We want to sell a robot vacuum that also mops, together with a docking station that does the dirty work: it empties the robot, refills its water, washes and dries the mops at 60 °C, and charges it. It's for families with pets who don't want to touch the thing more than they must. Plan on 50,000 sets a year.

The robot has to pass between chair legs 400 mm apart and under furniture with 115 mm of room. It should cross 15 mm door thresholds, drive at 0.25 m/s, clean for two and a half hours on a charge in its everyday mode, and stay off the stairs. On carpet the wet mops must clear the floor by 8 mm. Hair has to come out without tools. Reckon with 100 ml of dust a day, and 300 ml on the worst day. Nobody should have to handle dust more than once in 30 days, and people should get 3 litres of mopping water in, and 3 litres of dirty water out, per visit to the dock.

The dock stands against a wall. With its ramp and the robot parked it may take up 480 mm in width, 550 mm in depth and 620 mm in height, and the whole set should stay under 12.5 kg dry, because people carry it home. It runs on 230 V, 50 Hz, draws 900 W at most, takes an ordinary IEC 60320 C13 lead and has to pass IEC 60335. People will lean on it, so the top must take 50 N, and the ramp 40 N under one wheel. How you build it is up to you.

# The design

**1. What the brief comes down to**

- Thirty days at 100 ml is 3 litres of dust, too much for a robot. The robot carries a day's dust and the dock stores the month's.
- 900 W rules out heating water while emptying. An 800 W vacuum motor and a 600 W flow heater therefore never run together. With all 24 V loads on (24 × 3.3 = 79 W, about 90 W at the mains) the peak is about 890 W.
- The robot weighs about 3.3 kg, or 32 N. That sizes drives, springs and ramp.

**2. A tower over the robot's tail**

Parking the robot wholly in front of a tower is simplest. But bag and vacuum motor in line need about 200 mm, and 350 + 200 mm uses the whole 550 mm before any wall or ramp lip. So the robot backs into a bay under the tower, 368 mm wide for a 350 mm robot, with its nose outside. The depth comes to 492 mm.

Tanks go on top, the bag in the middle behind a magnetic panel, the robot at the floor. With the tanks in the middle, people would pull 4 kg of water out forwards, off sideways couplings. On top, they lift out by a handle and seat by their own weight.

The price is water above mains. Two beams, 45 mm high, wall in spills, and a drain leads them to the wash tray. A hood covers the control board and mains inlet. Shells round the mains are ABS V0.

**3. A floor that slopes 4°**

The running surface climbs from a 1.4 mm lip to 22 mm at the bay's face. That makes room for a dust duct and wash tray without a step. Gravity (32 × sin 4° = 2.2 N) and two 1 N charging contacts push the robot out. Chocks 1 mm high hold it. With the mops down, the wheels carry only their springs' 19.4 N, which still gives 19.4 × 8.3/34 = 4.7 N against 4.2 N. Springs and contacts a tenth off would use that up, so the hold is to be tested; stronger springs are the remedy.

**4. Dust leaves the way it came**

A separate emptying door would need its own seal on robot and dock. Instead a port under the roller sucks the 0.4 litre bin empty through its own inlet, into a bag of about 3.7 litres. Under the robot the duct is only 9 to 13 mm high, so its cover unscrews to clear a blockage.

To sweep the bin, air must enter at its ends. A driven shutter would need motors; two rubber flaps, bent shut over 15° seats, need none. They lift at an estimated 2.5 kPa, which also limits suction at a blocked nozzle.

A foam filter protects the vacuum motor if the bag is missing.

**5. The robot's plan and balance**

- A camera alone would allow an 81 mm robot. The lidar turret raises it to 104 mm, within the 115 mm allowed, and maps in the dark.
- Battery and main board lie ahead of the axle; bin, blower, 55 W, water tank and mops behind. A 0.22 kg steel weight over the caster keeps the robot from rocking back as it speeds up.
- The brush deck floats on two pins. With its clipped guard off, the roller slides 6.8 mm aside and drops out.
- Wheel arms drop 56 × sin 30° = 28 mm. A 21 N spring on a 26 mm lever gives 21 × 26/56 = 9.7 N at each tyre with the arm up.

**6. Drives: what each needs and gets**

| Axis | Needs | Gets |
|---|---|---|
| Wheel | 16 N × 29 mm = 0.46 N m at a 15 mm edge | 8 mN m through 60:1, less losses: 0.35 N m rated, 0.8 peak |
| Mop | 3 N × 0.8 × 44 mm = 0.11 N m | 0.21 N m through 36:1 |
| Roller | set by carpet, to be tested | 0.065 N m through 9:1, 3 N at the fins |
| Side brush | set by carpet, to be tested | 0.043 N m through 36:1, 0.8 N at the tips |

At 0.8 N m the wheel's last mesh carries 0.8/0.0172 = 47 N on teeth 5 mm wide, roughly 40 MPa. That is near what PA6 bears, so the motor bridge limits the current. A 6800 ball bearing carries each wheel; the other drives' shafts, more lightly loaded, run in plain bores.

**7. Mops that lift by running backward**

Two lift motors would need room, leads and seals. Here each spindle's cross pin rides between helical ramps in its output gear and the cap welded on it. Running backward, it climbs 27 × 158/360 = 11.8 mm; forward, it comes down and scrubs. This works only while the seal's drag keeps the spindle from turning with the gear. The O-ring's 1.5 mm cord sits in 1.15 mm, a 23% squeeze, for an estimated 5 N of drag, where lifting a wet mop needs about 2.2 N.

**8. Leads and hoses**

The robot's leads to the rear run between bin well and wheel housings, and those of the two rear cliff sensors outside the housings; those to arms and brush deck have slack. Those to the top lie in loops, so they plug in with the top held 70 mm up. The pump and charge plugs fit no neighbour's socket. Hoses are 2.5 × 4 mm in the robot and 5 × 7 mm in the dock.

**How it is made, at 50,000 a year**

- Housings and covers: injection-moulded ABS, with the small gear cases in PA6; walls mostly 2 to 2.4 mm, usually 0.5° of draft; slides form the side openings.
- Dock tanks, their lids and wash tray: moulded PP. Service panel and dryer duct: PC V0. Dock lid and turret: PC-ABS.
- Gears: moulded, acetal running against PA6. Wheel bearing seats are bored after moulding.
- Tyres: TPE, moulded on to their hubs. Roller fins, bellows, keypad: moulded EPDM.
- Gaskets, filter, flaps, mop pads: die-cut sheet.
- Spindles: turned bar with milled flats. Contact plates: stamped brass. Counterweight: sintered. Riser and standpipes: sawn tube. Springs: coiled wire. Three circuit boards: FR4.
- Bought: motors, blower, pumps, valve, heater, fan, lidar, camera, sensors, battery, power supply, bag, pleated filter, purifier, fasteners.

**Order of assembly and service**

1. Build wheel arms, brush deck and the four upright gearboxes.
2. Fit caster, counterweight and sensors to the chassis; lower in the arms, screw down their housings, hook in the springs.
3. Add brush deck, gearboxes, water tank, pump, blower, camera and main board.
4. Build the top with lidar and bumper, plug it in, fix it with six screws from below.
5. Add battery, roller, brushes, mops, bin and rear lid.
6. Build the dock upward: base, service panel, bay, middle tier, upper shell, tanks, lid; then foam filter, bag, front panel and ramp.

Bin, roller, side brushes, caster wheel, mop pads, bag, foam filter and tanks come out without tools. Battery, pumps and dust duct lie behind screwed covers.

**Check against the brief**

- 400 mm gap, 115 mm headroom: met, 350 and 104 mm.
- Threshold 15 mm: to be tested. Torque suffices for short; grip decides. With both tyres at a square edge it must reach 29/20 = 1.4, more than plain rubber gives, so the tread blocks must hook on; if they slip, the wheels must grow. Skids under the battery and a ski on the caster lift the 12 mm belly.
- 0.25 m/s: met, 80 rpm × 220 mm = 0.29 m/s.
- 2.5 hours: to be tested. That allows 71/2.5 = 28 W, of which roller and side brushes take 14.4 × 1.3 = 19 W at rated load. The everyday mode's total has to be worked out; over 28 W, the battery must grow. At the blower's full 55 W it lasts under 1.3 hours.
- Stairs: six cliff sensors, to be tested. With none behind the wheels, backing toward an edge would be the weak case, and a robot that falls downstairs can hurt someone. So two look down 74 mm behind the axle, one on each side, 10 mm clear of the wet mops. At 0.29 m/s, an assumed 0.05 s to react takes 15 mm, and braking at an assumed 2 m/s² takes 21 mm: 36 of the 74 mm. They look from 21 mm up, 9 mm higher than the other four, so the controller gives them their own trip level.
- Mops 8 mm clear: 11.8 less the 2 mm they bite gives 9.8 mm on a hard floor. Sinking into pile, and the seal's drag when worn, are to be tested.
- Hair without tools: met for roller, side brushes and caster wheel. Screwed brushes, or a caster axle pressed into its fork, would need a tool. So a pair of magnets holds each brush on its hexagon, with about 4 N by estimate. The caster wheel snaps down out of its fork together with its axle: a finger in each cheek, about 10 N/mm stiff, bends 0.5 mm, which takes a pull of some 6 N. Whether brushes and wheel stay on over carpet and thresholds is to be tested.
- Dust: met by volume, about 380 ml in the bin and 3.7 litres in the bag; how well both fill, and whether the bin's pleated filter goes 30 days uncleaned, is to be tested.
- Water: met, about 3.5 litres usable in the clean tank and 3.4 in the dirty one.
- Wash at 60 °C: to be tested; drying at 60 °C: not yet met. 600 W heats about 0.2 litres a minute by 40 °C. The dryer's 22 W warm only 22/(1.2 × 40) = 0.46 litres of air a second as much, far less than a 50 mm fan blows: it needs a stronger heater or a slower fan.
- Emptying, refilling, charging: to be tested. 20 V × 1.2 A = 24 W recharges 71 Wh in about four hours.
- Dock size: met by the dock itself, 427 × 492 × 562 mm. The mains plug sticks out at the back, where 58 mm of the allowed depth is left; a straight plug with its cable's bend is to be tested, and may call for a recessed inlet. The tanks need about 250 mm more above to lift out.
- Mass: 11.1 kg by estimate, to be weighed.
- C13 lead: met. 900 W: about 890 W by sum, so close that it is to be measured; if the vacuum motor's tolerance takes it over, a weaker motor must be chosen. IEC 60335: to be tested, above all spills over the mains tier.
- 50 N on top: met by the lid's 3 mm plate: a strip only 80 mm wide sees (50 × 226/4)/(80 × 3²/6) = 24 MPa, and PC-ABS yields at about 50; hinges to be tested.
- 40 N on the ramp: not shown. An estimated 30 MPa in its skin is near ABS's yield of about 40, without the notches of the 0.8 mm track grooves. These have to be worked out; closer ribs would relieve the skin.
- Cost: not costed.
- Weak spot: the blower is rated 9,000 Pa sealed, but the bin flaps open well below that, so a blocked nozzle never sees it. If pick-up proves too weak, the flaps must be stiffer.

design.py (build123d, millimetres) builds the pieces and their assembly, and ends with product, the parts list, where each made piece names the folder of its shop programs. Its other words: bodies: what moves as one, the first standing still; joins: how the copies of a body hold; joints: a tree, each at 0 in the pose drawn; stops: copies that meet at the end of a range; couples: gears, screws, belts and cables; followers: pushed along until they touch; springs: their two ends; cables: drawn only; order: each copy with the way it comes from, and how far; show: about six seconds of the product at work; slings: cloth or cord fast to two bodies; bends: pressed aside as the other moves; yearly: how many are made in a year; spec: the ratings, loads, sizes and flows of such a product; drives: what moves each axis. Part 1 of 5:

FILE: design.py
"""A vacuuming and mopping robot, parked in its service dock."""

import functools
import math

from build123d import *


# ---------------------------------------------------------------- moulding and screws
WALL, THIN = 2.4, 2.0  # large and small mouldings
DRAFT = 0.5
PLAY, GRIP = 0.2, 0.08  # running fit and press fit of moulded faces
BOSS, PILOT, CLEAR, PILOT_DEPTH = 6.2, 2.3, 3.2, 8.6  # for 2.9 x 9.5 thread-forming screws
SMALL_BOSS, SMALL_PILOT, SMALL_CLEAR, SMALL_DEPTH = 4.6, 1.7, 2.5, 6.0  # for 2.2 x 6.5
WELL_BORE = 7.0  # a deep screw well, at its floor
MAGNET_D, MAGNET_T, GLUE = 6, 2, 0.1
MAGNET_SEAT = MAGNET_D + GLUE
LEAD_IN = 0.4  # chamfer of seats and shaft ends

# ---------------------------------------------------------------- dock: the bay's face is y = 0
SLOPE, SILL_Z = 4, 22  # the running surface, and its height at the bay's face
DOCK_HALF, DOCK_TOP = 212, 562
DOCK_BACK, DOCK_CORNER = 215, 18
BAY_HALF, BAY_TOP = 184, 141
MIDDLE_Z, UPPER_Z = 157, 300  # tier seams
FLANK_Y, NOSE_Y, NOSE_R = -10, -32, 420  # the V of the front, in plan
BEVEL_Z = 174  # top of the front panel's bevel, at the nose
RIM_Z, RIM_HIGH = 553, 559  # the upper shell's rim: at nose and hinge, and along the sides
PANEL_BACK, SEAM = 8, 0.6
GRIP_Z, GRIP_Y, GRIP_X = (206, 252), -4, (208.4, 214)
JOINT_Y, JOINT_HALF, RAMP_Y, RAMP_HALF = -115, 201, -275, 190
TRACK_X, RIB_PITCH, RIB_W, RIB_DEEP = (99, 153), 7.5, 3.2, 0.8
RIDGE_X, RIDGE_H, RIDGE_NOSE = (92, 98), 2, 28
BASE_Z = 1  # the skirt stands clear on its feet
FEET = [(s * x, y) for s in (1, -1) for x, y in ((110, -105.5), (199, -10), (170, 198))]
RAMP_LIP = (1.4, 5.8)  # its bevel: high at the edge, long
RAMP_PEGS = [(-60, -125), (60, -125)]
CHOCK, GUIDE_X = (-8.4, 1), 106.8  # ahead of the parked axle, and so low that nozzle and contacts still find their ports; inside the parked tyres
TRAY_HALF, TRAY_Y, TRAY_Z = 134, (-26, 111), 7
PORT_HALF, PORT_Y = 58, (-84, -54)  # dust port under the roller
DUCT_Z, DUCT_X, DUCT_Y = 3.5, (142, 186), (-96, -40)
DUCT_SCREWS, DUCT_SCREW_Z = [(-40, -102.4), (-40, -33.6), (130, -102.4), (110, -33.6), (192.4, -45), (135.6, 125), (192.4, 160)], 5.6
RISER, RISER_D, RISER_Z = (160, 154), 36, (35, 220)
BASE_POSTS, BASE_POST_Z = [(x, y) for x in (-198, 198) for y in (24, 195)], 88
MIDDLE_SCREWS = [(x, y) for x in (-150, 110) for y in (60, 204)]
UPPER_POSTS = [(x, y) for x in (-197, 197) for y in (32, 195)]
HOSE_WAY, WIRE_WAY = (-54, -20, 134, 170), (-4, 74, 197, 207)  # openings between the tiers
SERVICE_Y, SERVICE_BOSS = 124, 8  # the bay's rear wall
SERVICE_UNITS = {"water pump": (-150, 85, 38), "air pump": (-98, 85, 38), "valve": (-112, 135, 52), "heater": (72, 128, 116), "dryer": (88, 68, 62)}  # x, z, screw pitch
SPOUT, PICKUP, DRAIN_OUT = (-12, 41), (12, 43), (0, 42)
DRYER_DEEP, DRYER_SLOTS, DRYER_SLOT_Z = 26, ((-66, 52), (66, 32)), (35.8, 43.6)  # the duct; a slot behind each mop: x, wide; the far one is wider
TRAY_SENSOR, TRAY_WIRE = (-45, 15), (-6, 133)  # x, z; its lead's hole
BAG_HALF, BAG_Z, BAG_Y, BAG_WALL = 184, (166, 292), (2, 108), 3  # 4 L bag box, for 20 kPa of vacuum
BAG_EARS, BAG_EAR_Z, DOOR_HOOK_Y = [(-55, 113), (70, 113)], 168, 22
BAG_PORT, VACUUM, VACUUM_R = (150, 238), (-118, 229), 62  # x, z
MOTOR_FILTER, FILTER_CUP = (61, 4), 60  # across, thick; the bore that grips it
PANEL_MAGNETS = [(x, z) for x in (-198, 198) for z in (185, 275)]
DOCK_BOARD, DOCK_BOARD_AT, DOCK_BOARD_Z = (96, 72), (32, 157), 168
SUPPLY_AT, SUPPLY_EARS = (107, 160), 22
INLET = (40, 222)  # x, z
COVER_X, COVER_Y, COVER_Z = (-19.4, 83.4), (117.8, 210.6), (165, 236, 250)  # the hood over board and inlet: foot, eaves, ridge
COVER_SCREWS = [(-23, 126), (-23, 196), (87, 128)]
TANK_X, TANK_W, TANK_Y, TANK_Z = 100, 176, (29, 142), (306, 547)
BEAM_Y, BEAM_Z, FUNNEL_Z = (22.8, 148), 347, 326  # two beams carry the tanks and wall in what is spilt; guides narrow down to the tanks' feet
CLEAN_PORTS, DIRTY_PORTS, DRAIN = [(-36, 126)], [(30, 126), (56, 126)], (0, 134)
PURIFIER_Y, PURIFIER_EARS, TOWER_WAY = 180, 80, (0, 114)
HINGE_X, HINGE_Y, HINGE_Z, LID_OPEN = 112, 194.5, 554.7, 95
LID_T, LID_TAIL, LID_TAIL_Z = 3, (72, 13), 557.8  # the tails that stop the open lid: width, length; underside
TANK_WALL, TANK_SEAL = 2.8, (3, 2)  # for 8 kPa of vacuum; the gasket, free and shut
LEVEL_SIZE, LEVEL_GAP = (30, 10, 4.6), 0.8  # the level sensors, and their air gap to a tank
EMPTY_Z, FULL_X, FULL_Z = 319, 50, 505  # 10 over the clean tank's floor; 13 under the dirty tank's standpipes
HANDLE, HANDLE_WELL, HANDLE_Y = (90, 18, 7), (92, 66, 30), -3  # a bar across a well in each tank's lid: 23 of room for the fingers under it
HATCH_HALF, HATCH_Y, HATCH_TOP, HATCH_TABS = 176, 211.6, 150, (-130, 130)  # over the pumps
REAR_SCREWS = [(-166, 145), (166, 145)]  # x, z

# ---------------------------------------------------------------- robot: origin on the running surface between the wheels, nose to -y
PARK_Y, TRAVEL = -55, 130
BODY_R, RIM_R, TOP_Z, CHASSIS_DRAFT = 173, 175, 81, 0.7
FLOOR_Z, TAIL_Z, DECK_Z, PANEL_Z = 12, 21, 74.6, 79  # undersides of belly, tail, upper frame and top panels
FLOOR_TOP, TAIL_TOP, DECK_TOP = FLOOR_Z + WALL, TAIL_Z + WALL, DECK_Z + WALL
NOSE_CIRCLE = (167.2, 2.2)  # the chassis behind the bumper: radius, centre y
BUMPER_Z, BAND_Z, BUMPER_END, BUMP = 17, 31.5, 30, 4
BUMP_SWING = 0.9  # degrees each way, under a knock on the flank
BUMPER_IN, BUMPER_DRAFT, FLANGE_R, FLANGE_Z = 170.3, 0.9, 146, (77.2, 78.8)
WINDOW, FRAME = (76, 31, 47, 65), (80, 30, 51, 69.5)  # trapezoids: half width and z at the foot, then at the top
BEZEL_BAY, BEZEL_CREASE, PANE, PANE_Z = (22.5, 43, 35, 60.5), (35.5, -162), (36, 23), 47.5
SIDE_WINDOW = (-62, -47, 43, 60)
FRONT_PANEL_R, SEAM_ANGLE = 164.5, 28
TURRET_Y, TURRET_D, TURRET_HOLE, TURRET_Z = -56, 76, 83, (92, 98, 104)  # window top, cap seam, top
POST_BEAD, CAP_STEP_Z = (2.5, 1.4, 0.5), 101.5  # the turret posts' raised edges: from the middle, wide, high
TRIM_PEG, TRIM_PEG_R, TRIM_PEGS = 1.2, 169.55, range(-90, 91, 30)  # across, their circle, bearings from the nose
TRIM_SLOT = 2.4  # along the rim, for every peg but the one at the nose
FRAME_SCREWS, FRAME_SCREW_Z = [(s * x, y) for s in (1, -1) for x, y in ((132.5, -82), (148, 57), (104, 123))], 65
PANEL_SCREWS, PANEL_SCREW_Z = [(s * x, y) for s in (1, -1) for x, y in ((88, -64), (84, -108))], 70
LID_MAGNETS = [(124, 72), (-124, 72), (0, 158)]
LIDAR_SEAT_Z, LIDAR_EAR_Z = 68, (71, 72.6)
LIDAR_SCREWS = [(43 * math.cos(math.radians(a)), 43 * math.sin(math.radians(a))) for a in (30, 150, 210, 330)]
BUMP_SPRING, BUMP_SWITCH, POCKET_Z = (48, -145.6, 22), (102, -95.5, 60), 70.4  # x, y, fitted length; x, y, bearing from the nose; pocket floor
KEYS, KEY_Y, KEY_SCREWS, KEY_BOARD_Z = (63, 74, 85), 2, (53.5, 94.5), 66.4
POWER_SWITCH = (85, 12.5)  # under the rear lid
BIN_HALF, BIN_Y, FILTER_HALF, FILTER_Y, BIN_Z = 96, (24, 72), 40, 84, (26, 75)  # 400 ml
BIN_GAP, BIN_INLET, BIN_FLAP, FLAP_T = 0.7, (28, 32, 46), (38, 58, 34, 48), 2.5
BIN_WALL, FLAP_SIZE, FLAP_Z = 1.6, (26, 22), 42  # a flap, and the height of its middle
FLAP_SEAT, FLAP_KNEE, FLAP_BEND = (28, 54, 0.3), (45, 30), 15  # its seat: wide, top, proud; the seat's knee: z, radius; degrees
BIN_HOOKS, BIN_HOOK_L = (-66, 66), 14
GRILLE_X, GRILLE_BAR = (-8, 0, 8), 2  # bars across the bin well's outlet keep a finger off the impeller while the bin is out
BLOWER_Y, BLOWER_Z, BLOWER_D, SADDLES = (90, 146), 49, 44, (100, 122)
BOOT_D, BOOT_BORE, BOOT_L, BOOT_LIP = 49, 41.8, 42.6, 4.2  # stretched 5% on the blower
BATTERY_HALF, BATTERY_Y, BATTERY_ROOF = 68, (-98, -58.5), 52.4
BATTERY_SOCKET, ANTENNA = (-70, 43), (-80, -122)  # y, z; x, y
CHIN_Y, CHIN_SLOPE = -156, 29  # the belly rises to the nose, and rides up thresholds
HATCH_SCREWS = [(77, -83), (-77, -83)]
SKIDS, SKID_Z = (-54, -18, 18, 54), 7.8  # on the battery hatch: they lead a threshold under the brush deck's apron
BOARD, BOARD_Y, BOARD_Z, BOARD_T = (152, 86), -97, 58, 1.6
BOARD_SCREWS = [(s * x, y) for s in (1, -1) for x, y in ((38, -133), (56, -78))]
CAMERA_SCREWS, CAMERA_Z = [(50, -146), (-50, -146)], 36
CLIFFS = [(33, -148, 0), (-33, -148, 0), (155, -10, 90), (-155, -10, 90)]
REAR_CLIFFS = [(140, 74, 90), (-140, 74, 90)]  # in the raised tail, clear of the mops: they see an edge 74 before the wheels reach it
SPEAKER, CARPET = (42, -114), (-42, -114)
WALL_SENSOR = (199, 45)  # bearing round the nose circle, seat height
CONTACT_X, CONTACT_Y, CONTACT_Z, CONTACT_FOOT = 22, 166.8, 39.5, (159.5, 32.5)
CONTACT_PILOT_DEPTH = 10  # under the thin plates
REFILL, TANK_OUTLET = (-60, 56), (147, 30)  # x, z; y, z
WATER_BACK, REFILL_Y, REFILL_MOUTH, REFILL_FLARE = 153.5, 157, (5, 6.5), 9.2  # the tank's flat; the face of its valve; that valve's mouth: across, deep; its flare
OVERFLOW, OVERFLOW_D, OVERFLOW_Z = (-46, 143), 8.6, (20.4, 68.6)  # vents the tank, and leads what is too much into the wash tray
PUMP_SCREWS, PUMP_Z = [(46, 146), (84, 128)], 32
DRIPS = [(36, 113), (-36, 113)]
CASTER_Y, CASTER_TRAIL, CASTER_D, CASTER_ROOF = -128, 7, 24, 31
WEIGHT_H, WEIGHT_X = 16, 16  # the counterweight over the caster: high, its screws

# ---------------------------------------------------------------- drives: each stage is module, pinion, wheel, shift
CASE_H = 12  # every gear case: floor 0 to 2, cover from 12
NEAR, FAR = (2.4, 7.4), (8, 11.6)  # layers of gears in a case
FACE_370, FACE_365 = (6.4, 17, 2), (10, 16, 2.3)  # motors' boss, screw pitch and shaft; size 320 has the face of 370, and all are ordered with M2.5 holes
GEAR_PIN, GEAR_PIN_Z = 2, (0.6, 14.6)  # shut in between floor and cover
WHEEL_STAGES = [(0.5, 10, 42, 0.4), (0.7, 12, 48, 0.3), (0.8, 12, 43, 0.3)]  # 60:1
ROLLER_STAGES = [(0.5, 10, 60, 0.4), (0.8, 22, 33, 0.0)]  # 9:1
SIDE_STAGES = [(0.5, 10, 60, 0.4), (0.5, 10, 60, 0.4)]  # 36:1
MOP_STAGES = [(0.5, 10, 60, 0.4), (0.6, 10, 60, 0.4)]  # 36:1
WHEEL_D, WHEEL_X, ARM_X, ARM_DROP = 70, (106, 126), 127, 30
ARM_POSTS, ARM_PEG, SPRING_X, SPRING_HOOK = [(14, 19), (14, -19), (72, 14.6), (72, -14.6)], (-7, 26), 139.6, (16, 61)
WELL_X, WELL_Y = (104, 143.6), (-72.6, 38)
HOUSING_SCREWS, LIFT_SWITCH, ARM_STOP = [(97.5, -74), (150.5, -32), (150.5, 22)], (120, -61.5), (131, 0)
LIFT_LOBE, LIFT_LEAD_Y = (125, 19.7, 2, 9.5), -57.5  # the lobe on the motor's sleeve: bearing from the arm, radius and width of its nose, length
ROLLER_Y, ROLLER_D, ROLLER_X, ROLLER_LEAN = -14, 40, (-82, 80), 62
ROLLER_SQUARE, ROLLER_SHIFT = (7, 7.5), 6.8  # its drive: across, long; with the guard off, the roller slides so far and drops out
TUNNEL_X, GUARD_Z, GUARD_Y, GUARD_HOOKS = (-85, 89), 3.5, (-41.5, 20), (-52, 52)
FLOAT_Y, FLOAT_Z, FLOAT_X, FLOAT_SCREW = -66, 24, (76, 80), (84.4, -70.8)
ROLLER_POSTS, ROLLER_EARS = [(3.5, -17), (39.5, 18.3), (39.5, -18.3)], [(27.5, 21.5), (27.5, -21.5)]
SIDE_AT, SIDE_HEADING, SIDE_REACH, SIDE_POSE = (104, -100), 40, 56, 13
MOP_AT, MOP_D, MOP_LEAD, MOP_PIN, MOP_PIN_Z = (66, 97), 126, 27, 2.5, 18
SPINDLE_D, SPINDLE_Z, SPINDLE_FLAT = 6, (4, 44), (2.2, 5.5)  # its two flats: from the axis, long
SEAL_GROOVE, SEAL_DEEP = 8.3, 2  # for an O-ring 6 x 1.5, whose drag holds the spindle while the cam lifts a wet mop
PLATE_W, PLATE_T, PLATE_H, PLATE_FOOT = 16, 0.5, 16, 12
SPINDLE_CHAMFER, SPINDLE_PIN_Z = 0.4, TAIL_TOP + MOP_PIN_Z - SPINDLE_Z[0]
WHEEL_COIL, BUMP_COIL, SPRING_PEG = (7, 0.9), (6, 0.4), 5  # springs: across, wire
ROLLER_BORE = 22.8  # free bore, stretched 5% on the core
SWITCH_HOLES, SWITCH_HINGE, SWITCH_LIFT, SWITCH_TRAVEL = [(-3.25, 0), (3.25, 0)], (-5.4, 5.3, 2.9), 12.5, 10.5  # the lever microswitch
BEARING_SEAT, BEARING_CORE = 18.95, 18.4  # for a 6800: bored, and as moulded
FIN_BITE, TUFT_BITE, PAD_BITE = 0.5, 0.3, 2  # how far they reach below the floor; the wheel springs then carry the robot, and leave 6 N on the mops


def sin(degrees):
    return math.sin(math.radians(degrees))


def cos(degrees):
    return math.cos(math.radians(degrees))


def tan(degrees):
    return math.tan(math.radians(degrees))


def polar(r, degrees):
    return r * cos(degrees), r * sin(degrees)


def centres(stages):
    """How far each shaft of a train lies from its motor."""
    return [sum(m * (a + b) / 2 for m, a, b, _ in stages[:k]) for k in range(len(stages) + 1)]


def motor_screws(face=FACE_370):
    return [(0, face[1] / 2), (0, -face[1] / 2)]


def run_z(y):
    """Height of the running surface."""
    return SILL_Z + y * tan(SLOPE)


ARM = centres(WHEEL_STAGES)[-1]
AXLE_Z, ROLLER_Z = WHEEL_D / 2, ROLLER_D / 2
ROBOT = Pos(0, PARK_Y, run_z(PARK_Y)) * Rot(SLOPE, 0, 0)
FRONT, SIDE = Plane.XZ, Plane.YZ  # sketches in (x, z), pulled to -y; in (y, z), pulled to +x
SIDES = (1, -1)  # the robot's left, and its right


# ---------------------------------------------------------------- sketches and features
def plan(*corners):
    """An outline through (x, y) or (x, y, corner radius)."""
    points, stops = [Vector(*c[:2]) for c in corners], []
    for k, (corner, p) in enumerate(zip(corners, points)):
        back, ahead = (points[k - 1] - p).normalized(), (points[(k + 1) % len(points)] - p).normalized()
        r, half = (corner[2] if len(corner) > 2 else 0), back.get_angle(ahead) / 2
        stops.append((p + back * (r / tan(half)), p + (back + ahead).normalized() * (r / sin(half) - r), p + ahead * (r / tan(half))) if r else (p,))
    edges = []
    for stop, following in zip(stops, stops[1:] + stops[:1]):
        if len(stop) == 3:
            edges.append(Edge.make_three_point_arc(*stop))
        if (following[0] - stop[-1]).length > 1e-6:
            edges.append(Edge.make_line(stop[-1], following[0]))
    face = Face(Wire(edges))
    return Sketch([face if face.normal_at().Z > 0 else -face])


def rect(x0, x1, y0, y1, r=0):
    return plan((x0, y0, r), (x1, y0, r), (x1, y1, r), (x0, y1, r))


def rects(w, h, *places, r=0):
    return Sketch([rect(x - w / 2, x + w / 2, y - h / 2, y + h / 2, r).face() for x, y in places or [(0, 0)]])


def discs(d, *places):
    return Sketch([Face(Wire.make_circle(d / 2, Plane((x, y, 0)))) for x, y in places or [(0, 0)]])


def hexagon(flats):
    return plan(*[polar(flats / 2 / cos(30), 60 * k) for k in range(6)])


def both(*corners):
    """The corners of one half, then those of its mirror image."""
    return plan(*corners, *[(-c[0], *c[1:]) for c in corners[::-1] if c[0]])


def hull(*rounds):
    """A smooth outline round a row of circles (x, radius) on the x axis."""
    leans = [math.degrees(math.acos((r - q) / (b - a))) for (a, r), (b, q) in zip(rounds, rounds[1:])]
    on = lambda k, angle: Vector(rounds[k][0], 0) + Vector(*polar(rounds[k][1], angle))
    edges = [Edge.make_three_point_arc(on(0, leans[0]), on(0, 180), on(0, -leans[0])),
             Edge.make_three_point_arc(on(-1, -leans[-1]), on(-1, 0), on(-1, leans[-1]))]
    for s in SIDES:
        edges += [Edge.make_line(on(k, s * a), on(k + 1, s * a)) for k, a in enumerate(leans)]
        edges += [Edge.make_three_point_arc(on(k + 1, s * a), on(k + 1, s * (a + b) / 2), on(k + 1, s * b)) for k, (a, b) in enumerate(zip(leans, leans[1:]))]
    face = Face(Wire.combine(edges)[0])
    return Sketch([face if face.normal_at().Z > 0 else -face])


def prism(sketch, z0, z1, draft=None, on=Plane.XY):
    """The sketch, laid at z0 and extruded to z1. It narrows on the way by its draft; faces up to 3 high take none."""
    draft = DRAFT * (abs(z1 - z0) > 3.01) if draft is None else draft
    solids = []
    for face in sketch.faces():
        solid = Solid.extrude(Pos(0, 0, z0) * face, (0, 0, z1 - z0))
        if draft:
            solid = solid.draft([f for f in solid.faces() if abs(f.normal_at().Z) < 0.5], Plane((0, 0, z0), z_dir=(0, 0, z1 - z0)), draft)
        solids.append(solid.transform_shape(on.reverse_transform) if on != Plane.XY else solid)
    return Part(solids)


def turned(*corners):
    """A profile in (radius, z), revolved."""
    return Solid.revolve(Plane.XZ * plan(*corners).face(), 360, Axis.Z)


def pad(sketch, z0, z1, draft=None, on=Plane.XY):
    add(prism(sketch, z0, z1, draft, on))


def pocket(sketch, z0, z1, draft=None, on=Plane.XY):
    add(prism(sketch, z0, z1, draft, on), mode=Mode.SUBTRACT)


def trim(sketch, z0, z1, draft=None, on=Plane.XY):
    add(prism(sketch, z0, z1, draft, on), mode=Mode.INTERSECT)


def holes(d, places, z0, z1, on=Plane.XY):
    pocket(discs(d, *places), z0, z1, 0, on)


def lead_in(d, places, mouth, way, size=LEAD_IN):
    """Chamfers the mouths of holes that run that way along z."""
    add([Pos(*p, mouth) * turned((0, 0), (d / 2 + size, 0), (d / 2 - size, 2 * way * size), (0, 2 * way * size)) for p in places], mode=Mode.SUBTRACT)


def end_edges(part, k):
    """The outline of a piece's lowest (0) or highest (-1) face."""
    return part.faces().filter_by(Plane.XY).sort_by(Axis.Z)[k].outer_wire().edges()


def bosses(places, root, tip, small=False, on=Plane.XY):
    """Screw bosses, their pilots 12 deep at most."""
    way = math.copysign(1, tip - root)
    pad(discs(SMALL_BOSS if small else BOSS, *places), root - way * 0.5, tip, DRAFT, on)
    depth = min(max(abs(tip - root), SMALL_DEPTH if small else PILOT_DEPTH), 12)
    pocket(discs(SMALL_PILOT if small else PILOT, *places), tip, tip - way * depth, DRAFT * (depth > 9), on)


def wells(places, mouth, tip, bore=WELL_BORE, floor=THIN):
    """Deep screw wells: hollow cones from a wall's outer face to a floor with a clearance hole."""
    way = math.copysign(1, tip - mouth)
    pad(discs(bore + 2 * THIN, *places), tip, mouth + way, -DRAFT)
    pocket(discs(bore, *places), tip - way * floor, mouth - way * 0.2, -DRAFT)
    holes(CLEAR, places, tip, tip - way * floor)


def posts(places, mouth, tip, bore=WELL_BORE, small=False):
    """Tall hollow posts, each crowned by a screw boss."""
    shoulder = tip - (SMALL_DEPTH if small else PILOT_DEPTH)
    pad(discs(bore + 2 * THIN, *places), shoulder, mouth + 1, -DRAFT)
    pocket(discs(bore, *places), shoulder - THIN, mouth - 0.2, -DRAFT)
    bosses(places, shoulder, tip, small)


def side_cores(cores):
    """Cuts what a mould's slides form: {direction: [solids]}."""
    add([core for group in cores.values() for core in group], mode=Mode.SUBTRACT)


def catch(face, way, root, neck, tip, thick, barb, rise=0.0):
    """A hook's profile: it stands outside the face, and its barb, from the neck on, has a lead-in, and a back that rises to let go."""
    on, past = lambda out: face + way * out, lambda far: neck + math.copysign(far, tip - root)
    return plan((face, root), (on(thick), root), (on(thick - 0.35), tip), (on(0.15), tip), (face, past(rise + 2.4)), (on(-barb), past(rise + 0.5)),
                (on(-barb), past(rise)), (face, neck))


def mirrored(part, about=Plane.XZ):
    with BuildPart() as other:
        add(part)
        mirror(about=about, mode=Mode.REPLACE)
    return other.part


def teeth(module, count, shift, gap_first=False):
    """Involute teeth of 20 degrees, with 0.16 module of backlash a pair. A pinion has a tooth on +x, a wheel a gap on -x."""
    pitch = module * count / 2
    base, root, tip = pitch * cos(20), pitch - module * (1.25 - shift), pitch + module * (0.95 + shift)
    involute = lambda r: math.sqrt(max(r * r / base / base - 1, 0)) - math.acos(min(base / r, 1))
    half = lambda r: math.degrees((math.pi / 2 + 2 * shift * tan(20) - 0.08) / count + involute(pitch) - involute(r))
    start = max(base, root) if base - root > 0.1 else root
    flank, step, edges = (start, (start + tip) / 2, tip), 360 / count, []
    for k in range(count):
        a = k * step + gap_first * (180 + step / 2)
        rise, fall = [polar(r, a - half(r)) for r in flank], [polar(r, a + half(r)) for r in flank[::-1]]
        edges += [Edge.make_three_point_arc(*rise), Edge.make_line(rise[-1], fall[0]), Edge.make_three_point_arc(*fall)]
        foot = [polar(r, a + step - half(start)) for r in (root, start)]
        edges.append(Edge.make_three_point_arc(fall[-1], polar(root, a + step / 2), foot[1]) if start > root else Edge.make_line(fall[-1], foot[0]))
    return Sketch([Face(Wire(edges))])


def pinion(stage, z0, z1):
    pad(teeth(stage[0], stage[1], stage[3]), z0, z1, 0)


def gear_wheel(stage, z0, z1, hub):
    """A toothed rim on a web of 2, which lies at z0."""
    module, _, count, shift = stage
    pad(teeth(module, count, -shift, True), z0, z1, 0)
    pocket(discs(module * (count - 2.5 - 2 * shift) - 4) - discs(hub), z0 + math.copysign(THIN, z1 - z0), z1, 0)


# ================================================================ robot: chassis and covers
def body_plan(inset=0.0):
    """The chassis' outline: full behind the bumper's ends, set back under the bumper."""
    r, y = NOSE_CIRCLE
    shoulder = BUMPER_END + BUMP + inset
    return (discs(2 * (r - inset), (0, y)) & rect(-200, 200, -200, shoulder)) + (discs(2 * (BODY_R - inset)) & rect(-200, 200, shoulder, 200))


def belly_plan(inset=0.0):
    return both((200, -200), (200, 42 - inset), (100 + inset, 42 - inset), (100 + inset, 29 - inset))


def well_plan(s, out=0.0):
    xs = sorted((s * (WELL_X[0] - out), s * (WELL_X[1] + out)))
    return rect(*xs, WELL_Y[0] - out, WELL_Y[1] + out, 2 + out)


def pivot_seats(s):
    """The half bearings that the chassis and a wheel housing each give to an arm."""
    at = (-ARM, AXLE_Z)
    return [prism(discs(d + 1.5 * PLAY, at), s * x - 4, s * x + 4, 0, SIDE) for d, x in ((29, WELL_X[0] - 1), (8, WELL_X[1] + 1))]


def side_place(s):
    """A side brush's gear case: its motor is the origin, and x runs to the brush."""
    return Pos(s * SIDE_AT[0], SIDE_AT[1], FLOOR_TOP) * Rot(0, 0, 90 - s * (90 - SIDE_HEADING)) * Pos(-centres(SIDE_STAGES)[-1], 0)


def mop_place(s):
    return Pos(s * MOP_AT[0], MOP_AT[1], TAIL_TOP) * Rot(0, 0, 90 + s * 90) * Pos(-centres(MOP_STAGES)[-1], 0)


def case_rounds(stages, inset=0.0):
    """Circles round the motor and the wheels of an upright gear case."""
    return [(0, 14.5 - inset)] + [(x, m * z / 2 + 3 - inset) for x, (m, _, z, _) in zip(centres(stages)[1:], stages)]


def case_ears(stages):
    rounds = case_rounds(stages)
    return [(-rounds[0][1] - 4.5, 0), (sum(rounds[-1]) + 4.5, 0)]


def spots(place, points):
    return [tuple((place * Pos(*p)).position)[:2] for p in points]


def water_plan(inset=0.0):
    return discs(2 * (167.5 - inset)) & rect(-96 + inset, -36 - inset, 121 + inset, WATER_BACK - inset)


def hatch_plan(out=0.0):
    return rect(-83 - out, 83 + out, HATCH_SCREWS[0][1] - 6 - out, HATCH_SCREWS[0][1] + 6 + out, 4) + rect(-BATTERY_HALF - 3 - out, BATTERY_HALF + 3 + out,
            BATTERY_Y[0] - 1.5 - out, BATTERY_Y[1] + 1.5 + out, 2)


def arm_stop_y():
    """The edge of the floor that the arm's lower post meets at full drop."""
    x, z = ARM_POSTS[1]
    y, z = x * cos(ARM_DROP) + z * sin(ARM_DROP), z * cos(ARM_DROP) - x * sin(ARM_DROP)
    return y - ARM - math.sqrt((SMALL_BOSS / 2 + 0.3) ** 2 - (FLOOR_Z - AXLE_Z - z) ** 2)


def wall_sensor_place():
    return Pos(0, NOSE_CIRCLE[1], WALL_SENSOR[1]) * Rot(0, 0, WALL_SENSOR[0]) * Pos(NOSE_CIRCLE[0], 0)


def chassis_cores():
    ports = rects(13, 11, (CONTACT_X, CONTACT_Z), (-CONTACT_X, CONTACT_Z), r=2) + discs(12, REFILL) + rects(3.5, 17,
            *[(x, 59) for x in range(-28, 29, 7)], r=1.5)
    return {"+Y": [prism(ports, -152 - 0.01, -200, -DRAFT, FRONT) - prism(discs(2 * BODY_R - 10), 0, 90, 0),
                   prism(discs(6 + GLUE, (0, CONTACT_Z)), -168, -200, 0, FRONT)]}


def make_chassis(cored=True):
    chin = lambda y, z: prism(plan((y + 5, z - 5 * tan(CHIN_SLOPE)), (y - 20, z + 20 * tan(CHIN_SLOPE)), (y - 20, 0)), -100, 100, 0, SIDE)
    inside = prism(body_plan(WALL), DECK_Z, FLOOR_TOP, CHASSIS_DRAFT) - chin(CHIN_Y + WALL * tan(CHIN_SLOPE / 2), FLOOR_TOP)
    with BuildPart() as chassis:
        pad(body_plan(), DECK_Z, FLOOR_Z, CHASSIS_DRAFT)
        add(chin(CHIN_Y, FLOOR_Z), mode=Mode.SUBTRACT)
        pocket(rect(-210, 210, -100, 210) - belly_plan(), FLOOR_Z, TAIL_Z, 3)  # raised tail over the mops
        add(inside - prism(rect(-210, 210, -100, 210) - belly_plan(WALL), FLOOR_TOP, TAIL_TOP, 3), mode=Mode.SUBTRACT)
        pocket(both((80, 26, 4), (81, DECK_Z + 1)), 135, 170, 0, FRONT)  # opening for the camera's bezel
        add(wall_sensor_place() * prism(rects(12, 14), 0, DECK_Z, -DRAFT), mode=Mode.SUBTRACT)
        # wheel wells
        for s in SIDES:
            pad(well_plan(s, WALL) - well_plan(s), FLOOR_TOP, AXLE_Z)
            pocket(rect(*sorted((s * (WELL_X[0] + 0.5), s * (WELL_X[1] - 0.5))), arm_stop_y(), WELL_Y[1] - 0.5, 1), FLOOR_Z, FLOOR_TOP)
            pad(discs(3.4, (s * (WELL_X[1] + 1.4), WELL_Y[0] - 1.4)), FLOOR_TOP, AXLE_Z - 1)  # ties the well's corner to the wall
            add(pivot_seats(s), mode=Mode.SUBTRACT)
        bosses([(s * x, y) for s in SIDES for x, y in HOUSING_SCREWS], FLOOR_TOP, AXLE_Z)
        # brush deck: opening, pivot saddles, rests
        pocket(rect(-101.3, 97, -43, 15, 3), FLOOR_Z, FLOOR_TOP)
        pad(rects(WALL, 12, *[(s * (FLOAT_X[1] + 1.5), FLOAT_Y - 1) for s in SIDES]), FLOOR_TOP, FLOAT_Z + 1.6)
        bosses([(s * FLOAT_SCREW[0], FLOAT_SCREW[1]) for s in SIDES], FLOOR_TOP, FLOAT_Z + 1.6)
        for s in SIDES:
            pocket(plan((FLOAT_Y - 1.6, FLOAT_Z - 1.6, 1.5), (FLOAT_Y + 1.6, FLOAT_Z - 1.6, 1.5), (FLOAT_Y + 1.65, FLOAT_Z + 3), (FLOAT_Y - 1.65, FLOAT_Z + 3)),
                   s * FLOAT_X[1], s * 89, 0, SIDE)
        pad(rects(8, THIN, *[(s * sum(FLOAT_X) / 2, -48) for s in SIDES]), FLOOR_TOP, 17)
        # battery pocket, open below, with the hatch's rebate
        pad(hatch_plan(WALL), FLOOR_TOP, FLOOR_TOP + THIN)
        pad(rect(-BATTERY_HALF - WALL, BATTERY_HALF + WALL, BATTERY_Y[0] - WALL, BATTERY_Y[1] + WALL, 3), FLOOR_TOP + THIN, BATTERY_ROOF + WALL)
        pocket(hatch_plan(PLAY), FLOOR_Z, FLOOR_Z + THIN)
        pocket(rect(-BATTERY_HALF, BATTERY_HALF, *BATTERY_Y, 1), FLOOR_Z + THIN, BATTERY_ROOF)
        pocket(rects(12, 12, (BATTERY_HALF, BATTERY_SOCKET[0]), r=2), BATTERY_ROOF + WALL, BATTERY_SOCKET[1])  # for its socket
        pad(discs(BOSS, *HATCH_SCREWS), FLOOR_TOP + THIN, FLOOR_Z + 13)
        pocket(discs(PILOT + 0.1, *HATCH_SCREWS), FLOOR_Z, FLOOR_Z + THIN + PILOT_DEPTH, CHASSIS_DRAFT)
        # caster well and sleeve
        caster = (0, CASTER_Y)
        pad(discs(44 + 2 * WALL, caster), FLOOR_TOP, CASTER_ROOF + WALL)
        pad(discs(13, caster), CASTER_ROOF + WALL, 45)
        pocket(discs(44, caster), FLOOR_Z, CASTER_ROOF)
        pocket(discs(8.4, caster), CASTER_ROOF, 45)
        bosses([(s * WEIGHT_X, CASTER_Y) for s in SIDES], CASTER_ROOF + WALL, CASTER_ROOF + WALL + WEIGHT_H - 0.1)
        # side brush and mop drives
        for place, stages, z in ((side_place, SIDE_STAGES, FLOOR_TOP), (mop_place, MOP_STAGES, TAIL_TOP)):
            bosses([p for s in SIDES for p in spots(place(s), case_ears(stages))], z, z + CASE_H)
        holes(12.4, [(s * SIDE_AT[0], SIDE_AT[1]) for s in SIDES], FLOOR_Z, FLOOR_TOP)
        mops = [(s * MOP_AT[0], MOP_AT[1]) for s in SIDES]
        pad(discs(12, *mops), TAIL_Z, TAIL_Z - 0.8)
        holes(SEAL_GROOVE, mops, TAIL_TOP - SEAL_DEEP, TAIL_TOP)  # O-ring groove
        holes(SPINDLE_D + 0.6, mops, TAIL_Z - 1, TAIL_TOP)
        # water: tank fence, overflow, pump, drip nozzles
        holes(OVERFLOW_D + 2 * PLAY, [OVERFLOW], TAIL_Z, TAIL_TOP)
        pad((water_plan(-1.8) - water_plan(-PLAY)) & discs(328), TAIL_TOP, TAIL_TOP + 3)
        bosses(PUMP_SCREWS, TAIL_TOP, PUMP_Z)
        pad(discs(3, *DRIPS), TAIL_TOP, TAIL_TOP + 7)  # for 2.5 x 4 hose
        holes(1.4, DRIPS, TAIL_Z, TAIL_TOP + 7)
        # blower saddles, charging plates
        pad(rects(56, THIN, *[(0, y) for y in SADDLES]), TAIL_TOP, BLOWER_Z - 6)
        pocket(discs(BOOT_D - 0.4, (0, BLOWER_Z)), -SADDLES[0] + 3, -SADDLES[1] - 3, 0, FRONT)
        pad(rects(4.4, THIN, *[(s * BOOT_D / 2, BLOWER_Y[0] + BOOT_L - BOOT_LIP + 1) for s in SIDES]), TAIL_TOP, BLOWER_Z + 3)  # stops behind the boot
        plate_screws = [(s * CONTACT_X, CONTACT_FOOT[0]) for s in SIDES]
        pad(discs(BOSS, *plate_screws), TAIL_TOP, CONTACT_FOOT[1])
        pocket(discs(PILOT, *plate_screws), CONTACT_FOOT[1], CONTACT_FOOT[1] - CONTACT_PILOT_DEPTH)
        # sensors, speaker, board, camera
        cliffs = lambda w, h, places=CLIFFS: Sketch([(Pos(x, y) * Rot(0, 0, a) * rects(w, h)).face() for x, y, a in places])
        pad(cliffs(17, 11, REAR_CLIFFS), TAIL_TOP, TAIL_TOP + 3)
        pocket(cliffs(14 + GLUE, 8 + GLUE, REAR_CLIFFS), TAIL_TOP, TAIL_TOP + 3)
        pocket(cliffs(11, 5, REAR_CLIFFS), TAIL_Z, TAIL_TOP)
        pad(cliffs(17, 11) + discs(23, SPEAKER) + discs(19, CARPET), FLOOR_TOP, FLOOR_TOP + 3)
        pocket(cliffs(14 + GLUE, 8 + GLUE) + discs(20 + GLUE, SPEAKER) + discs(16 + GLUE, CARPET), FLOOR_TOP, FLOOR_TOP + 3)
        pocket(cliffs(11, 5) + discs(13, CARPET) + discs(2.5, SPEAKER, *[(SPEAKER[0] + x, SPEAKER[1] + y) for x, y in (polar(5.5, a) for a in range(0, 360, 60))]), FLOOR_Z, FLOOR_TOP)
        posts(BOARD_SCREWS[::2], FLOOR_Z, BOARD_Z, 4.6, small=True)
        bosses(BOARD_SCREWS[1::2], BATTERY_ROOF + WALL, BOARD_Z, small=True)
        pad(discs(SMALL_BOSS + 2, *BOARD_SCREWS[1::2]), BATTERY_ROOF + 0.2, BATTERY_ROOF - 1.2)  # shuts these screws off from the cells
        bosses(CAMERA_SCREWS, FLOOR_TOP, CAMERA_Z)
        wells([p for p in FRAME_SCREWS if p[1] < 0], FLOOR_Z, FRAME_SCREW_Z, 6.4)
        wells([p for p in FRAME_SCREWS if p[1] > 0], TAIL_Z, FRAME_SCREW_Z, 6.4)
        if cored:
            side_cores(chassis_cores())
    return chassis.part


def bin_plan(out=0.0):
    return both((BIN_HALF + out, BIN_Y[0] - out, 5 + out), (BIN_HALF + out, BIN_Y[1] + out, 5 + out), (FILTER_HALF + out, BIN_Y[1] + out),
                (FILTER_HALF + out, FILTER_Y + out, 3 + out))


def bin_hooks(width, inner, outer):
    """Where the bin lid's four hooks lie, so far outside the bin's front and back."""
    return Sketch([rect(x - width / 2, x + width / 2, *sorted((y + way * inner, y + way * outer))).face() for x in BIN_HOOKS for y, way in zip(BIN_Y, (-1, 1))])


def bin_cores():
    """Inlet, outlet and an emptying flap at each end: the same four openings in the bin and in its well."""
    half, z0, z1 = BIN_INLET
    return {"-Y": [prism(rect(-half, half, z0, z1, 3), -BIN_Y[0] - 5, 200, -DRAFT, FRONT)],
            "+Y": [prism(discs(30, (0, BLOWER_Z)), -FILTER_Y + 2.8, -200, -DRAFT, FRONT)],
            **{way: [prism(rect(*BIN_FLAP, 2), s * (BIN_HALF - 6), s * 200, -DRAFT, SIDE)] for s, way in zip(SIDES, ("+X", "-X"))}}


def upper_frame_cores():
    """The bin's four openings; the outlet's core leaves the bars of a grille."""
    cores = bin_cores()
    bars = prism(rects(GRILLE_BAR, 40, *[(x, BLOWER_Z) for x in GRILLE_X]), 0.5 - FILTER_Y - BIN_GAP - THIN, 4 - FILTER_Y, -DRAFT, FRONT)
    return cores | {"+Y": [cores["+Y"][0] - bars]}


def bump_switch_place(s):
    """A bumper switch at a front corner: y points at the bumper. The right one lies on its other side, and so mirrors the left."""
    x, y, bearing = BUMP_SWITCH
    return Plane((s * x, y, POCKET_Z + (1 - s) * SWITCH_HINGE[2]), (-s * cos(bearing), -sin(bearing), 0), (0, 0, s)).location


def at_bump_switches(x0, x1, y0, y1, r=0):
    return Sketch([plan(*[(*p, r) for p in spots(bump_switch_place(s), ((x0, y0), (x1, y0), (x1, y1), (x0, y1)))]).face() for s in SIDES])


def make_upper_frame(cored=True):
    x, y, length = BUMP_SPRING
    troughs = lambda out: Sketch([rect(s * x - 3.4 - out, s * x + 3.4 + out, y - WALL - out, y + length + out).face() for s in SIDES])
    switch_pockets = lambda out: at_bump_switches(-8 - out, 11.5 + out, -7 - out, 12.5 + out, 2.5 + out)
    seat = lambda out: rect(-44 - out, 44 + out, TURRET_Y - 41 - out, TURRET_Y + 41 + out, 14 + out)
    lidar_screws = [(a, b + TURRET_Y) for a, b in LIDAR_SCREWS]
    with BuildPart() as frame:
        pad(body_plan(), DECK_Z, DECK_TOP)
        pad(bin_plan(BIN_GAP + THIN), DECK_Z, BIN_Z[0] - THIN)  # bin well
        pad(bin_hooks(17 + 2 * THIN, 1, 3.4 + THIN), DECK_Z, BIN_Z[1] - BIN_HOOK_L - 6 - THIN)
        pocket(bin_plan(BIN_GAP), DECK_TOP, BIN_Z[0])
        pocket(bin_hooks(17, -1, 3.4), DECK_TOP, BIN_Z[1] - BIN_HOOK_L - 6)
        pad(seat(THIN), DECK_Z, LIDAR_SEAT_Z - THIN)  # lidar seat
        pocket(seat(0), DECK_TOP, LIDAR_SEAT_Z)
        pad(discs(BOSS, *lidar_screws), LIDAR_SEAT_Z, LIDAR_EAR_Z[0])
        pad(discs(BOSS, *lidar_screws), LIDAR_SEAT_Z - THIN, LIDAR_EAR_Z[0] - 6.5)
        holes(PILOT, lidar_screws, LIDAR_EAR_Z[0] - 6.5, LIDAR_EAR_Z[0])
        pocket(rects(16, 12, (0, TURRET_Y - 28), r=2), LIDAR_SEAT_Z - THIN, LIDAR_SEAT_Z)  # the lidar's plug
        pad(troughs(THIN) + switch_pockets(THIN), DECK_Z, POCKET_Z - THIN)  # bumper springs and switches
        pocket(troughs(0) + switch_pockets(0), DECK_TOP, POCKET_Z)
        pad(discs(2 - GLUE, *[p for s in SIDES for p in spots(bump_switch_place(s), SWITCH_HOLES)]), POCKET_Z, POCKET_Z + 3)
        pocket(at_bump_switches(-5.4, 5.4, -6.9, -3.5, 1), POCKET_Z - THIN, POCKET_Z)
        wells(PANEL_SCREWS, DECK_TOP, PANEL_SCREW_Z - THIN, BOSS + 0.6)
        bosses(FRAME_SCREWS, DECK_Z, FRAME_SCREW_Z)
        pad(discs(MAGNET_D + 3.6, *LID_MAGNETS), DECK_Z, DECK_Z - 1.4)
        holes(MAGNET_SEAT, LID_MAGNETS, DECK_TOP - MAGNET_T, DECK_TOP)
        bosses([(a, KEY_Y) for a in KEY_SCREWS], DECK_Z, KEY_BOARD_Z + BOARD_T, small=True)
        holes(8.4, [(a, KEY_Y) for a in KEYS], DECK_Z, DECK_TOP)
        pocket(rects(12, 6, POWER_SWITCH, r=1.5), DECK_Z, DECK_TOP)
        add(prism(rects(56, THIN, *[(0, b) for b in SADDLES]), DECK_Z, BLOWER_Z + 6) - prism(discs(BOOT_D - 0.4, (0, BLOWER_Z)), -SADDLES[0] + 3,
                -SADDLES[1] - 3, 0, FRONT))
        pad((body_plan(WALL + 0.3) - body_plan(WALL + 1.8)) & rects(20, 24, *[(s * 160, b) for s in SIDES for b in (5, 56)]), DECK_Z, DECK_Z - 2.5)  # pilots in the chassis' rim
        if cored:
            side_cores(upper_frame_cores())
    return frame.part


def behind_seam(gap):
    return both((0, TURRET_Y + gap), (200, TURRET_Y + gap + 200 * tan(SEAM_ANGLE)), (200, 200))


def top_panel(radius, outline):
    """A top panel's plate, with a bright chamfer on every edge."""
    pad((discs(2 * radius) & outline) - discs(TURRET_HOLE, (0, TURRET_Y)), PANEL_Z, TOP_Z - 0.8)
    pad((discs(2 * radius) & outline) - discs(TURRET_HOLE, (0, TURRET_Y)), TOP_Z - 0.8, TOP_Z, 40)


def make_front_panel():
    with BuildPart() as panel:
        top_panel(FRONT_PANEL_R, rect(-190, 190, -190, 190) - behind_seam(-SEAM / 2))
        pad(((discs(280) - discs(277)) + (discs(104, (0, TURRET_Y)) - discs(101, (0, TURRET_Y)))) - behind_seam(-5), PANEL_Z, DECK_TOP)  # ribs
        bosses(PANEL_SCREWS, PANEL_Z, PANEL_SCREW_Z)
    return panel.part


def make_rear_lid():
    with BuildPart() as lid:
        top_panel(BODY_R, behind_seam(SEAM / 2))
        pad((discs(2 * BODY_R - 1) - discs(2 * BODY_R - 4)) & rects(180, 160, (110, 122), (-110, 122)), PANEL_Z, DECK_TOP)  # rim, open at the tail for a fingernail
        pad((behind_seam(6) - behind_seam(7.7)) & (discs(278) - discs(104, (0, TURRET_Y))), PANEL_Z, DECK_TOP)
        pad(discs(MAGNET_D + 3, *LID_MAGNETS) - discs(MAGNET_SEAT, *LID_MAGNETS), PANEL_Z, DECK_TOP)
    return lid.part


def trapezoid(size, out=0.0, r=8):
    foot, z0, top, z1 = size
    return both((foot + 2.2 * out, z0 - out, max(2 + out, 0.6)), (top + out / 2, z1 + out, r + out))


def bumper_inner(z):
    return BUMPER_IN + (FLANGE_Z[0] - z) * tan(BUMPER_DRAFT)


def bumper_cores():
    return {"-Y": [prism(trapezoid(WINDOW), 148, 200, -DRAFT, FRONT)], "-X": [prism(rect(*SIDE_WINDOW, 5), -154, -200, -DRAFT, SIDE)]}


def trim_peg_place(bearing):
    """A peg of the bumper's trim: x runs along the rim."""
    return Rot(0, 0, bearing) * Pos(0, -TRIM_PEG_R)


def make_bumper(cored=True):
    lean = lambda z: (z - BAND_Z) * tan(BUMPER_DRAFT)
    band = BODY_R + 1.2
    with BuildPart() as bumper:
        add(turned((bumper_inner(BUMPER_Z), BUMPER_Z), (BODY_R - 0.2, BUMPER_Z), (RIM_R - 0.3, 24), (RIM_R, 24.6), (RIM_R - 0.1, 27.4), (band - lean(28), 28.2),
                   (BODY_R - lean(28.2), 28.2),
                   (BODY_R - lean(77.8), 77.8), (BODY_R - 1.2, FLANGE_Z[1]), (FLANGE_R, FLANGE_Z[1]), (FLANGE_R, FLANGE_Z[0]), (BUMPER_IN, FLANGE_Z[0])))
        foot, _, top, z1 = FRAME  # the raised band climbs round the window
        raised = both((190, 28.2), (190, BAND_Z), (foot, BAND_Z, 8), (top, z1, 12))
        add(turned((BODY_R - 1.2, 28.2), (band - lean(28), 28.2), (band - lean(72), 72),
                   (BODY_R - 1.2, 72)) & (prism(raised, 0, 180, 0, FRONT) + prism(rect(-190, 190, 28.2, BAND_Z), 0, -60, 0, FRONT)))
        trim(plan((-200, 0), (BUMPER_END - DECK_Z * tan(DRAFT), 0), (BUMPER_END + 10 * tan(DRAFT), DECK_Z + 10), (-200, DECK_Z + 10)), -200, 200, 0, SIDE)
        x, y, _ = BUMP_SPRING  # tabs: guides and spring seats, switch fingers
        pad(rects(6.2, WALL, *[(s * x, y - WALL / 2 + 0.05) for s in SIDES]), FLANGE_Z[0], POCKET_Z + 0.5)
        pad(at_bump_switches(3.4, 10.2, 8, 8 + WALL), FLANGE_Z[0], POCKET_Z + 0.5)
        with BuildSketch(Plane.XY.offset(FLANGE_Z[0])):  # a round hole at the nose locates the trim; slots keep it flush, and take up unequal shrinkage
            with Locations(trim_peg_place(0)):
                Circle((TRIM_PEG + GLUE) / 2)
            with Locations(*[trim_peg_place(bearing) for bearing in TRIM_PEGS if bearing]):
                SlotOverall(TRIM_SLOT, TRIM_PEG + GLUE)
        extrude(amount=FLANGE_Z[1] - FLANGE_Z[0], mode=Mode.SUBTRACT)
        if cored:
            side_cores(bumper_cores())
    return bumper.part

def make_bumper_trim():
    with BuildPart() as bright:
        add(turned((168.8, FLANGE_Z[1]), (BODY_R - 1.2, FLANGE_Z[1]), (BODY_R - 1.22, FLANGE_Z[1] + 0.9), (170.6, TOP_Z - 0.4), (168.8, TOP_Z - 0.4)))
        trim(rect(-200, 200, -200, BUMPER_END - 2), 70, 90, 0)
        pad(discs(TRIM_PEG, *[polar(TRIM_PEG_R, bearing - 90) for bearing in TRIM_PEGS]), FLANGE_Z[1], FLANGE_Z[0] + 0.1)
    return bright.part


def make_sensor_bezel():
    x0, x1, z0, z1 = BEZEL_BAY
    ring = lambda r0, r1: prism(discs(2 * r1) - discs(2 * r0), 20, 75, 0)
    with BuildPart() as bezel:
        add(ring(169, 172) & prism(trapezoid(WINDOW, -1.2), 150, 180, DRAFT, FRONT))
        add(turned((168.4, 20), (bumper_inner(20), 20), (bumper_inner(75), 75), (168.4, 75)) & prism(trapezoid(WINDOW, 1.6), 140, 180, DRAFT, FRONT))  # glue flange
        for s in SIDES:  # V-shaped bays of the line lasers
            vee = lambda out: plan((s * (x0 - 8), -176 + out), (s * BEZEL_CREASE[0], BEZEL_CREASE[1] + out), (s * (x1 + 8), -171.5 + out), (s * (x1 + 8), -180),
                                   (s * (x0 - 8), -180))
            mouth = lambda out: prism(rect(*sorted((s * (x0 - out), s * (x1 + out))), z0 - out, z1 + out), 174, 155, 4, FRONT)
            add(prism(vee(2.2), 20, 75, 0) & mouth(2.2) & prism(discs(339), 20, 75, 0))
            add(prism(vee(0), 20, 75, 0) & mouth(0.3), mode=Mode.SUBTRACT)
        pocket(rects(2.4, 14, *[(s * 39, PANE_Z) for s in SIDES], r=1), 170, 155, 1, FRONT)
        pad(rects(PANE[0] + 2.4, PANE[1] + 3.6, (0, PANE_Z), r=3), 169.5, 167.2, DRAFT, FRONT)
        pocket(rects(PANE[0] + 0.4, PANE[1] + 0.4, (0, PANE_Z), r=2.7), 169.2, 173, -8, FRONT)
        pocket(rects(PANE[0] - 6, PANE[1] - 6, (0, PANE_Z), r=2), 166, 170, 0, FRONT)
    return bezel.part


def make_camera_pane():
    with BuildPart() as pane:
        pad(rects(*PANE, r=2.5), 0, 1.5)
    return pane.part


def make_turret_cage():
    window, seam, _ = TURRET_Z
    foot = LIDAR_EAR_Z[1]
    with BuildPart() as cage:
        pad(discs(TURRET_D), seam, foot, -1)
        at, wide, high = POST_BEAD
        pad(Sketch([(Rot(0, 0, 30 + 60 * k) * rects(2, wide, (TURRET_D / 2 + high - 1, s * at))).face() for k in range(6) for s in SIDES]), window, foot, -DRAFT)
        pocket(discs(TURRET_D - 2 * WALL), seam, foot, -1)
        for a in (0, 60, 120):  # six windows between six posts
            pocket(both((15.8, foot - 1), (15.4, window, 2)), -50, 50, 0, SIDE.rotated((0, 0, a)))
        feet = Sketch([(Rot(0, 0, math.degrees(math.atan2(y, x))) * plan((37, -2.6), (46.5, -4, 3.4), (46.5, 4, 3.4), (37, 2.6))).face()
                       for x, y in LIDAR_SCREWS])
        pad(feet, foot, foot + THIN)
        holes(CLEAR, LIDAR_SCREWS, foot, foot + THIN)
    return cage.part


def make_turret_cap():
    _, seam, top = TURRET_Z
    r = TURRET_D / 2
    with BuildPart() as cap:
        add(turned((0, top - 0.6), (26.5, top - 0.6), (27.3, top), (r - 0.4, top, 1), (r - 0.35, CAP_STEP_Z), (r - 0.05, CAP_STEP_Z - 0.3), (r, seam + 0.4),
                   (r - 0.4, seam), (r - WALL - 0.1, seam), (r - WALL - 0.15, seam - 2),
                   (r - WALL - 1.5, seam - 2), (r - WALL - 1.6, top - WALL, 1), (0, top - WALL)))
    return cap.part


def make_battery_hatch():
    with BuildPart() as hatch:
        pad(hatch_plan(), 0, THIN)
        holes(CLEAR, HATCH_SCREWS, 0, THIN)
        y0, y1 = BATTERY_Y
        skid = plan((y0, 0), (y1 - 10, SKID_Z - FLOOR_Z, 20), (y1 - 3, SKID_Z - FLOOR_Z, 2), (y1, 0))
        add(prism(skid, -70, 70, 0, SIDE) & prism(rects(1.6, 60, *[(x, (y0 + y1) / 2) for x in SKIDS]), 0, -5, 1))
    return hatch.part


def make_battery_pad():
    with BuildPart() as foam:
        pad(rects(60, 16, r=2), 0, 2)
    return foam.part


def make_keypad():
    with BuildPart() as keypad:
        pad(rect(KEYS[0] - 6, KEYS[-1] + 6, -7, 7, 2), 0, -1.2)
        pad(discs(7.6, *[(x, 0) for x in KEYS]), 0, 3.4, 3)
    return keypad.part


def board(outline, screws, d):
    with BuildPart() as bare:
        pad(outline, 0, BOARD_T)
        holes(d, screws, 0, BOARD_T)
    return bare.part


MAIN_HOLES = [(x, y - BOARD_Y) for x, y in BOARD_SCREWS]
KEY_BOARD, KEY_HOLES = (50, 30), [(x - KEYS[1], 0) for x in KEY_SCREWS]
DOCK_HOLES = [(a * (DOCK_BOARD[0] / 2 - 5), b * (DOCK_BOARD[1] / 2 - 5)) for a in SIDES for b in SIDES]


def make_main_board():
    return board(rects(*BOARD, r=4), MAIN_HOLES, 2.7)


def make_key_board():
    return board(rects(*KEY_BOARD, r=2), KEY_HOLES, 2.7)


def make_dock_board():
    return board(rects(*DOCK_BOARD, r=3), DOCK_HOLES, CLEAR)


def make_charging_plate():
    """An angle of strip: the foot lies on z = 0, the contact face on y = 0."""
    with BuildPart() as plate:
        pad(plan((-PLATE_FOOT, 0), (0, 0, 2 * PLATE_T), (0, PLATE_H), (-PLATE_T, PLATE_H), (-PLATE_T, PLATE_T, PLATE_T), (-PLATE_FOOT, PLATE_T)), -PLATE_W / 2,
            PLATE_W / 2, 0, SIDE)
        holes(CLEAR, [(0, CONTACT_FOOT[0] - CONTACT_Y)], 0, PLATE_T)
    return plate.part


# ================================================================ robot: dust and water
FLAP_Y = sum(BIN_FLAP[:2]) / 2
KNEE_X = BIN_HALF - BIN_WALL - FLAP_SEAT[2] - (BIN_Z[1] - FLAP_KNEE[0]) * tan(DRAFT)


def flap_seat_x(z):
    """The face of a flap's seat: upright over its knee, and leaning into the bin under it."""
    return KNEE_X + (z - FLAP_KNEE[0]) * tan(DRAFT if z > FLAP_KNEE[0] else FLAP_BEND)


def flap_place(s):
    lean = 2 / 3 * FLAP_BEND
    return Plane((s * (flap_seat_x(FLAP_Z) + GLUE), FLAP_Y, FLAP_Z), (0, 1, 0), (-s * cos(lean), 0, sin(lean))).location
